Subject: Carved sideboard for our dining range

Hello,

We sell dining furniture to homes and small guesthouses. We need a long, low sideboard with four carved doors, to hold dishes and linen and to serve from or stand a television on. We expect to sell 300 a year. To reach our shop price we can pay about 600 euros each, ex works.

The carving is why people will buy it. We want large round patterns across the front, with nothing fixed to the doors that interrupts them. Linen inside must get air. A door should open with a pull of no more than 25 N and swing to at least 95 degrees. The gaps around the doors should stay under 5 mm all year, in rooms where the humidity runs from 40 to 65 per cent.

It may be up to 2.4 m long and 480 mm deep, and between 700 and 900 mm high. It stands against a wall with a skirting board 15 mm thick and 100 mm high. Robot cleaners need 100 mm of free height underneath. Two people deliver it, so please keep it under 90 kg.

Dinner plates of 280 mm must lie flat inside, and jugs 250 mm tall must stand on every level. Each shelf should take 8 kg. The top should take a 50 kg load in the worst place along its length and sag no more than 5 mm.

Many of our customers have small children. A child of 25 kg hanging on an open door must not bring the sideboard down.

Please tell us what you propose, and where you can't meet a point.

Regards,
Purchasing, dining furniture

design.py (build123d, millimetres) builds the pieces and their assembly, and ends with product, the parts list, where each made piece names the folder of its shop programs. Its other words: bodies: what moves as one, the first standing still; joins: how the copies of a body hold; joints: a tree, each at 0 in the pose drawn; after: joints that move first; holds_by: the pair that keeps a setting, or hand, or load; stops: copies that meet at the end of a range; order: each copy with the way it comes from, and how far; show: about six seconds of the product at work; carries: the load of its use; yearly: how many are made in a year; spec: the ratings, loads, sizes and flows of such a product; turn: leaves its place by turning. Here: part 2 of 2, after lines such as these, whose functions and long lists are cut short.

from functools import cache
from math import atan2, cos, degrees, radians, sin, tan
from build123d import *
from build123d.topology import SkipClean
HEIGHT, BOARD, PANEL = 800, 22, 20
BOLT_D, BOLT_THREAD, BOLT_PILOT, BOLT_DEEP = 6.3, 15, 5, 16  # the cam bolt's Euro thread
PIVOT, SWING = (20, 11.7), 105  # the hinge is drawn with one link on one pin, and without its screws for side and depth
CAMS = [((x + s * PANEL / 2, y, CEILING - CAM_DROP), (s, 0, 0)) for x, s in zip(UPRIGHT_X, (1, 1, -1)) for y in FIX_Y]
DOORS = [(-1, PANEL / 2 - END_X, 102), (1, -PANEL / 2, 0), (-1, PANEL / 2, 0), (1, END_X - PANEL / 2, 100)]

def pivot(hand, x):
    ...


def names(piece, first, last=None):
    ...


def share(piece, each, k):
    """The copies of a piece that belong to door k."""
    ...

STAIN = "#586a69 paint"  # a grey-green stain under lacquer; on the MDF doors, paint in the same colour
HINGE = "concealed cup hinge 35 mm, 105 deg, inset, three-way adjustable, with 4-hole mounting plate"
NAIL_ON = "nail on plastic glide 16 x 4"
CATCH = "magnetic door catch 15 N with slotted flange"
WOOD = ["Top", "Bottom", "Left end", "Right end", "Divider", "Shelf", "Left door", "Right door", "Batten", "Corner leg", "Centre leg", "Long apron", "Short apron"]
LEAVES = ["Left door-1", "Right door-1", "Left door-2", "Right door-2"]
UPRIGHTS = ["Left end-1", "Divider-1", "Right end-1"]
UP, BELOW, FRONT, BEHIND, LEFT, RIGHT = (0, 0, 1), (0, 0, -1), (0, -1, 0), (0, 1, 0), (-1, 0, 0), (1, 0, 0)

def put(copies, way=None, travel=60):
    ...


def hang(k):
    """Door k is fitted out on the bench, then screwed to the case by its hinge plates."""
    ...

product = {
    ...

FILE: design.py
    "pieces": {
        **{n: {"folder": n.lower().replace(" ", "_"), "material": "MDF" if n.endswith("door") else "acacia", "finish": STAIN} for n in WOOD},
        "Back": {"folder": "back", "material": "plywood", "finish": STAIN},
        "Corner block": {"folder": "corner_block", "material": "plywood", "finish": STAIN},
        "Hinge arm": {"bought": HINGE, "material": "steel DC01", "finish": "nickel", "grams": 60},
        "Hinge cup": {"bought": HINGE, "material": "steel DC01", "finish": "nickel", "grams": 25},
        "Catch": {"bought": CATCH, "material": "ABS", "finish": "black plastic", "grams": 6},
        "Catch magnet": {"bought": CATCH, "material": "mild steel S235", "finish": "nickel", "grams": 2},
        "Strike plate": {"bought": "strike plate 22 x 20 for a magnetic catch", "material": "steel DC01", "finish": "zinc steel", "grams": 5},
        "Cam": {"bought": "cam connector housing 15 x 14", "material": "zinc", "finish": "zinc steel", "grams": 7},
        "Cam bolt": {"bought": "cam connector bolt 34, thread 15 long for a 5 mm hole", "material": "mild steel S235", "finish": "zinc steel", "grams": 8,
                     "threads": [{"male": True, "d": BOLT_D, "pitch": -2, "from": [0, 0, 0], "to": [0, 0, -BOLT_THREAD]}]},
        "Dowel": {"bought": "fluted beech dowel 8 x 35", "material": "beech", "finish": "beech"},
        "Long dowel": {"bought": "fluted beech dowel 8 x 60", "material": "beech", "finish": "beech"},
        "Glide": {"bought": NAIL_ON, "material": "PA6", "finish": "black plastic", "grams": 0.8},
        "Glide nail": {"bought": NAIL_ON, "material": "mild steel S235", "finish": "zinc steel", "grams": 0.3},
        "Base screw": {"bought": "WOOD 4x50"},
        "Case screw": {"bought": "WOOD 4x45"},
        **{n: {"bought": "WOOD 4x30"} for n in ("Block screw", "Back screw", "Batten screw")},
        **{n: {"bought": "WOOD 4x12"} for n in ("Cup screw", "Plate screw")},
        "Catch screw": {"bought": "WOOD 3x16"},
        "Strike screw": {"bought": "WOOD 3x12"},
        "Wall strap": {"bought": "anti-tip wall strap 72 x 12 x 1, packed with its wall screw and plug", "material": "steel DC01", "finish": "zinc steel", "grams": 6},
        "Strap screw": {"bought": "pan head wood screw 4 x 25", "material": "cold-heading steel C10C", "finish": "zinc steel", "grams": 3,
                        "threads": [{"male": True, "d": 4, "pitch": -1.8, "from": [0, 0, 0], "to": [0, 0, -25]}]},
    },
    "bodies": {"case": ["Bottom-1"], **{f"door {k + 1}": [leaf] + [c for n, each in (
        ("Batten", 2), ("Batten screw", 6), ("Hinge cup", 2), ("Cup screw", 4), ("Strike plate", 1), ("Strike screw", 1)
    ) for c in share(n, each, k)] for k, leaf in enumerate(LEAVES)}},
    "joins": [
        *[[f"Dowel-{k + 1}", c, "glue"] for k in range(24) for c in (UPRIGHTS[k // 4 % 3], ("Bottom-1", "Top-1")[k // 12])],
        *[[f"Dowel-{k + 25}", c, "glue"] for k in range(6) for c in (UPRIGHTS[k // 3 * 2], f"Shelf-{k // 3 + 1}")],
        *[[d, c, "glue"] for d in names("Long dowel", 3) for c in ("Divider-1", "Shelf-1", "Shelf-2")],
        *[[f"{piece}-{k + 1}", c, "glue"] for k, (long, short) in enumerate([(1, 1), (2, 3), (4, 3), (3, 1)])
          for piece in ("Corner leg", "Corner block") for c in (f"Long apron-{long}", f"Short apron-{short}")],
        *[[f"Centre leg-{k + 1}", c, "glue"] for k in (0, 1) for c in (*share("Long apron", 2, k), "Short apron-2")],
    ],
    # A right door is free only while the left one of its pair is open; opened together, the inner doors meet at 92 degrees
    # A shut door is held by its magnet, and an open one stays where the hand leaves it
    "joints": [{"name": f"door {k + 1}", "type": "hinge", "on": "case", "moves": f"door {k + 1}", "at": list(pivot(hand, x)), "axis": [0, 0, hand],
                "range": [-angle, SWING - angle], "holds_by": "hand", **({"after": {"door 3": 30}} if k == 3 else {})}
               for k, (hand, x, angle) in enumerate(DOORS)],
    "stops": [stop for k, (_, _, angle) in enumerate(DOORS) for stop in (
        {"joint": f"door {k + 1}", "at": -angle, "between": [f"Strike plate-{k + 1}", f"Catch magnet-{k + 1}"]},
        {"joint": f"door {k + 1}", "at": SWING - angle, "between": [f"Hinge cup-{2 * k + 1}", f"Hinge arm-{2 * k + 1}"]})],
    "order": [
        put(["Bottom-1"]),
        put(names("Dowel", 12), UP),
        {"group": "uprights", "steps": [
            put(["Divider-1"]), put(names("Long dowel", 3), LEFT),
            put(["Shelf-1"], LEFT), put(names("Dowel", 25, 27), LEFT), put(["Left end-1"], LEFT),
            put(["Shelf-2"], RIGHT), put(names("Dowel", 28, 30), RIGHT), put(["Right end-1"], RIGHT)]},
        put(["@uprights"], UP),
        put(names("Case screw", 9), BELOW),
        put(["Back-1"], UP, 650),
        put(names("Back screw", 4), BEHIND),
        put(names("Dowel", 13, 24), UP),
        {"group": "top", "steps": [put(["Top-1"]), put(names("Catch", 4) + names("Catch magnet", 4), BELOW),
                                   put(names("Cam bolt", 9) + names("Catch screw", 8), BELOW)]},
        put(["@top"], UP),
        *[{"put": [cam], "turn": {"at": at, "axis": way, "angle": -180}, "path": [Vector(way) * 200, (0, -400, 0)]} for cam, (at, way) in zip(names("Cam", 9), CAMS)],
        {"group": "base", "steps": [
            put(["Short apron-2"]), put(["Centre leg-1"], FRONT), put(["Centre leg-2"], BEHIND),
            put(names("Long apron", 4), UP), put(names("Corner leg", 4), BELOW), put(["Short apron-1", "Short apron-3"], UP),
            put(names("Corner block", 4), UP),
            *[put([f"Block screw-{n}" for n in screws], way, 35) for screws, way in (((1, 4), BEHIND), ((2, 7), RIGHT), ((3, 6), LEFT), ((5, 8), FRONT))],
            put(names("Glide", 6) + names("Glide nail", 6), BELOW)]},
        put(["@base"], BELOW),
        put(names("Base screw", 15), BELOW),
        put(names("Wall strap", 2), BEHIND), put(names("Strap screw", 2), BEHIND),
        *hang(1), *hang(2), *hang(0), *hang(3),
    ],
    "show": [  # the right door of a pair shuts first, and the left one laps it
        {"move": {"door 2": 85, "door 3": 85}, "seconds": 1.5},
        {"move": {"door 2": 0, "door 4": -DOORS[3][2]}, "seconds": 1.5},
        {"move": {"door 1": -DOORS[0][2], "door 3": 0}, "seconds": 1.5},
        {"move": {"door 3": 0}, "seconds": 1},
        {"move": {"door 1": 0}, "seconds": 1},
    ],
    "spec": {"size": [None, None, HEIGHT], "grams": 75000},
    "carries": [{"on": ["Top-1"], "newtons": 600}, {"on": ["Shelf-1"], "newtons": 100}, {"on": ["Shelf-2"], "newtons": 100}],
}
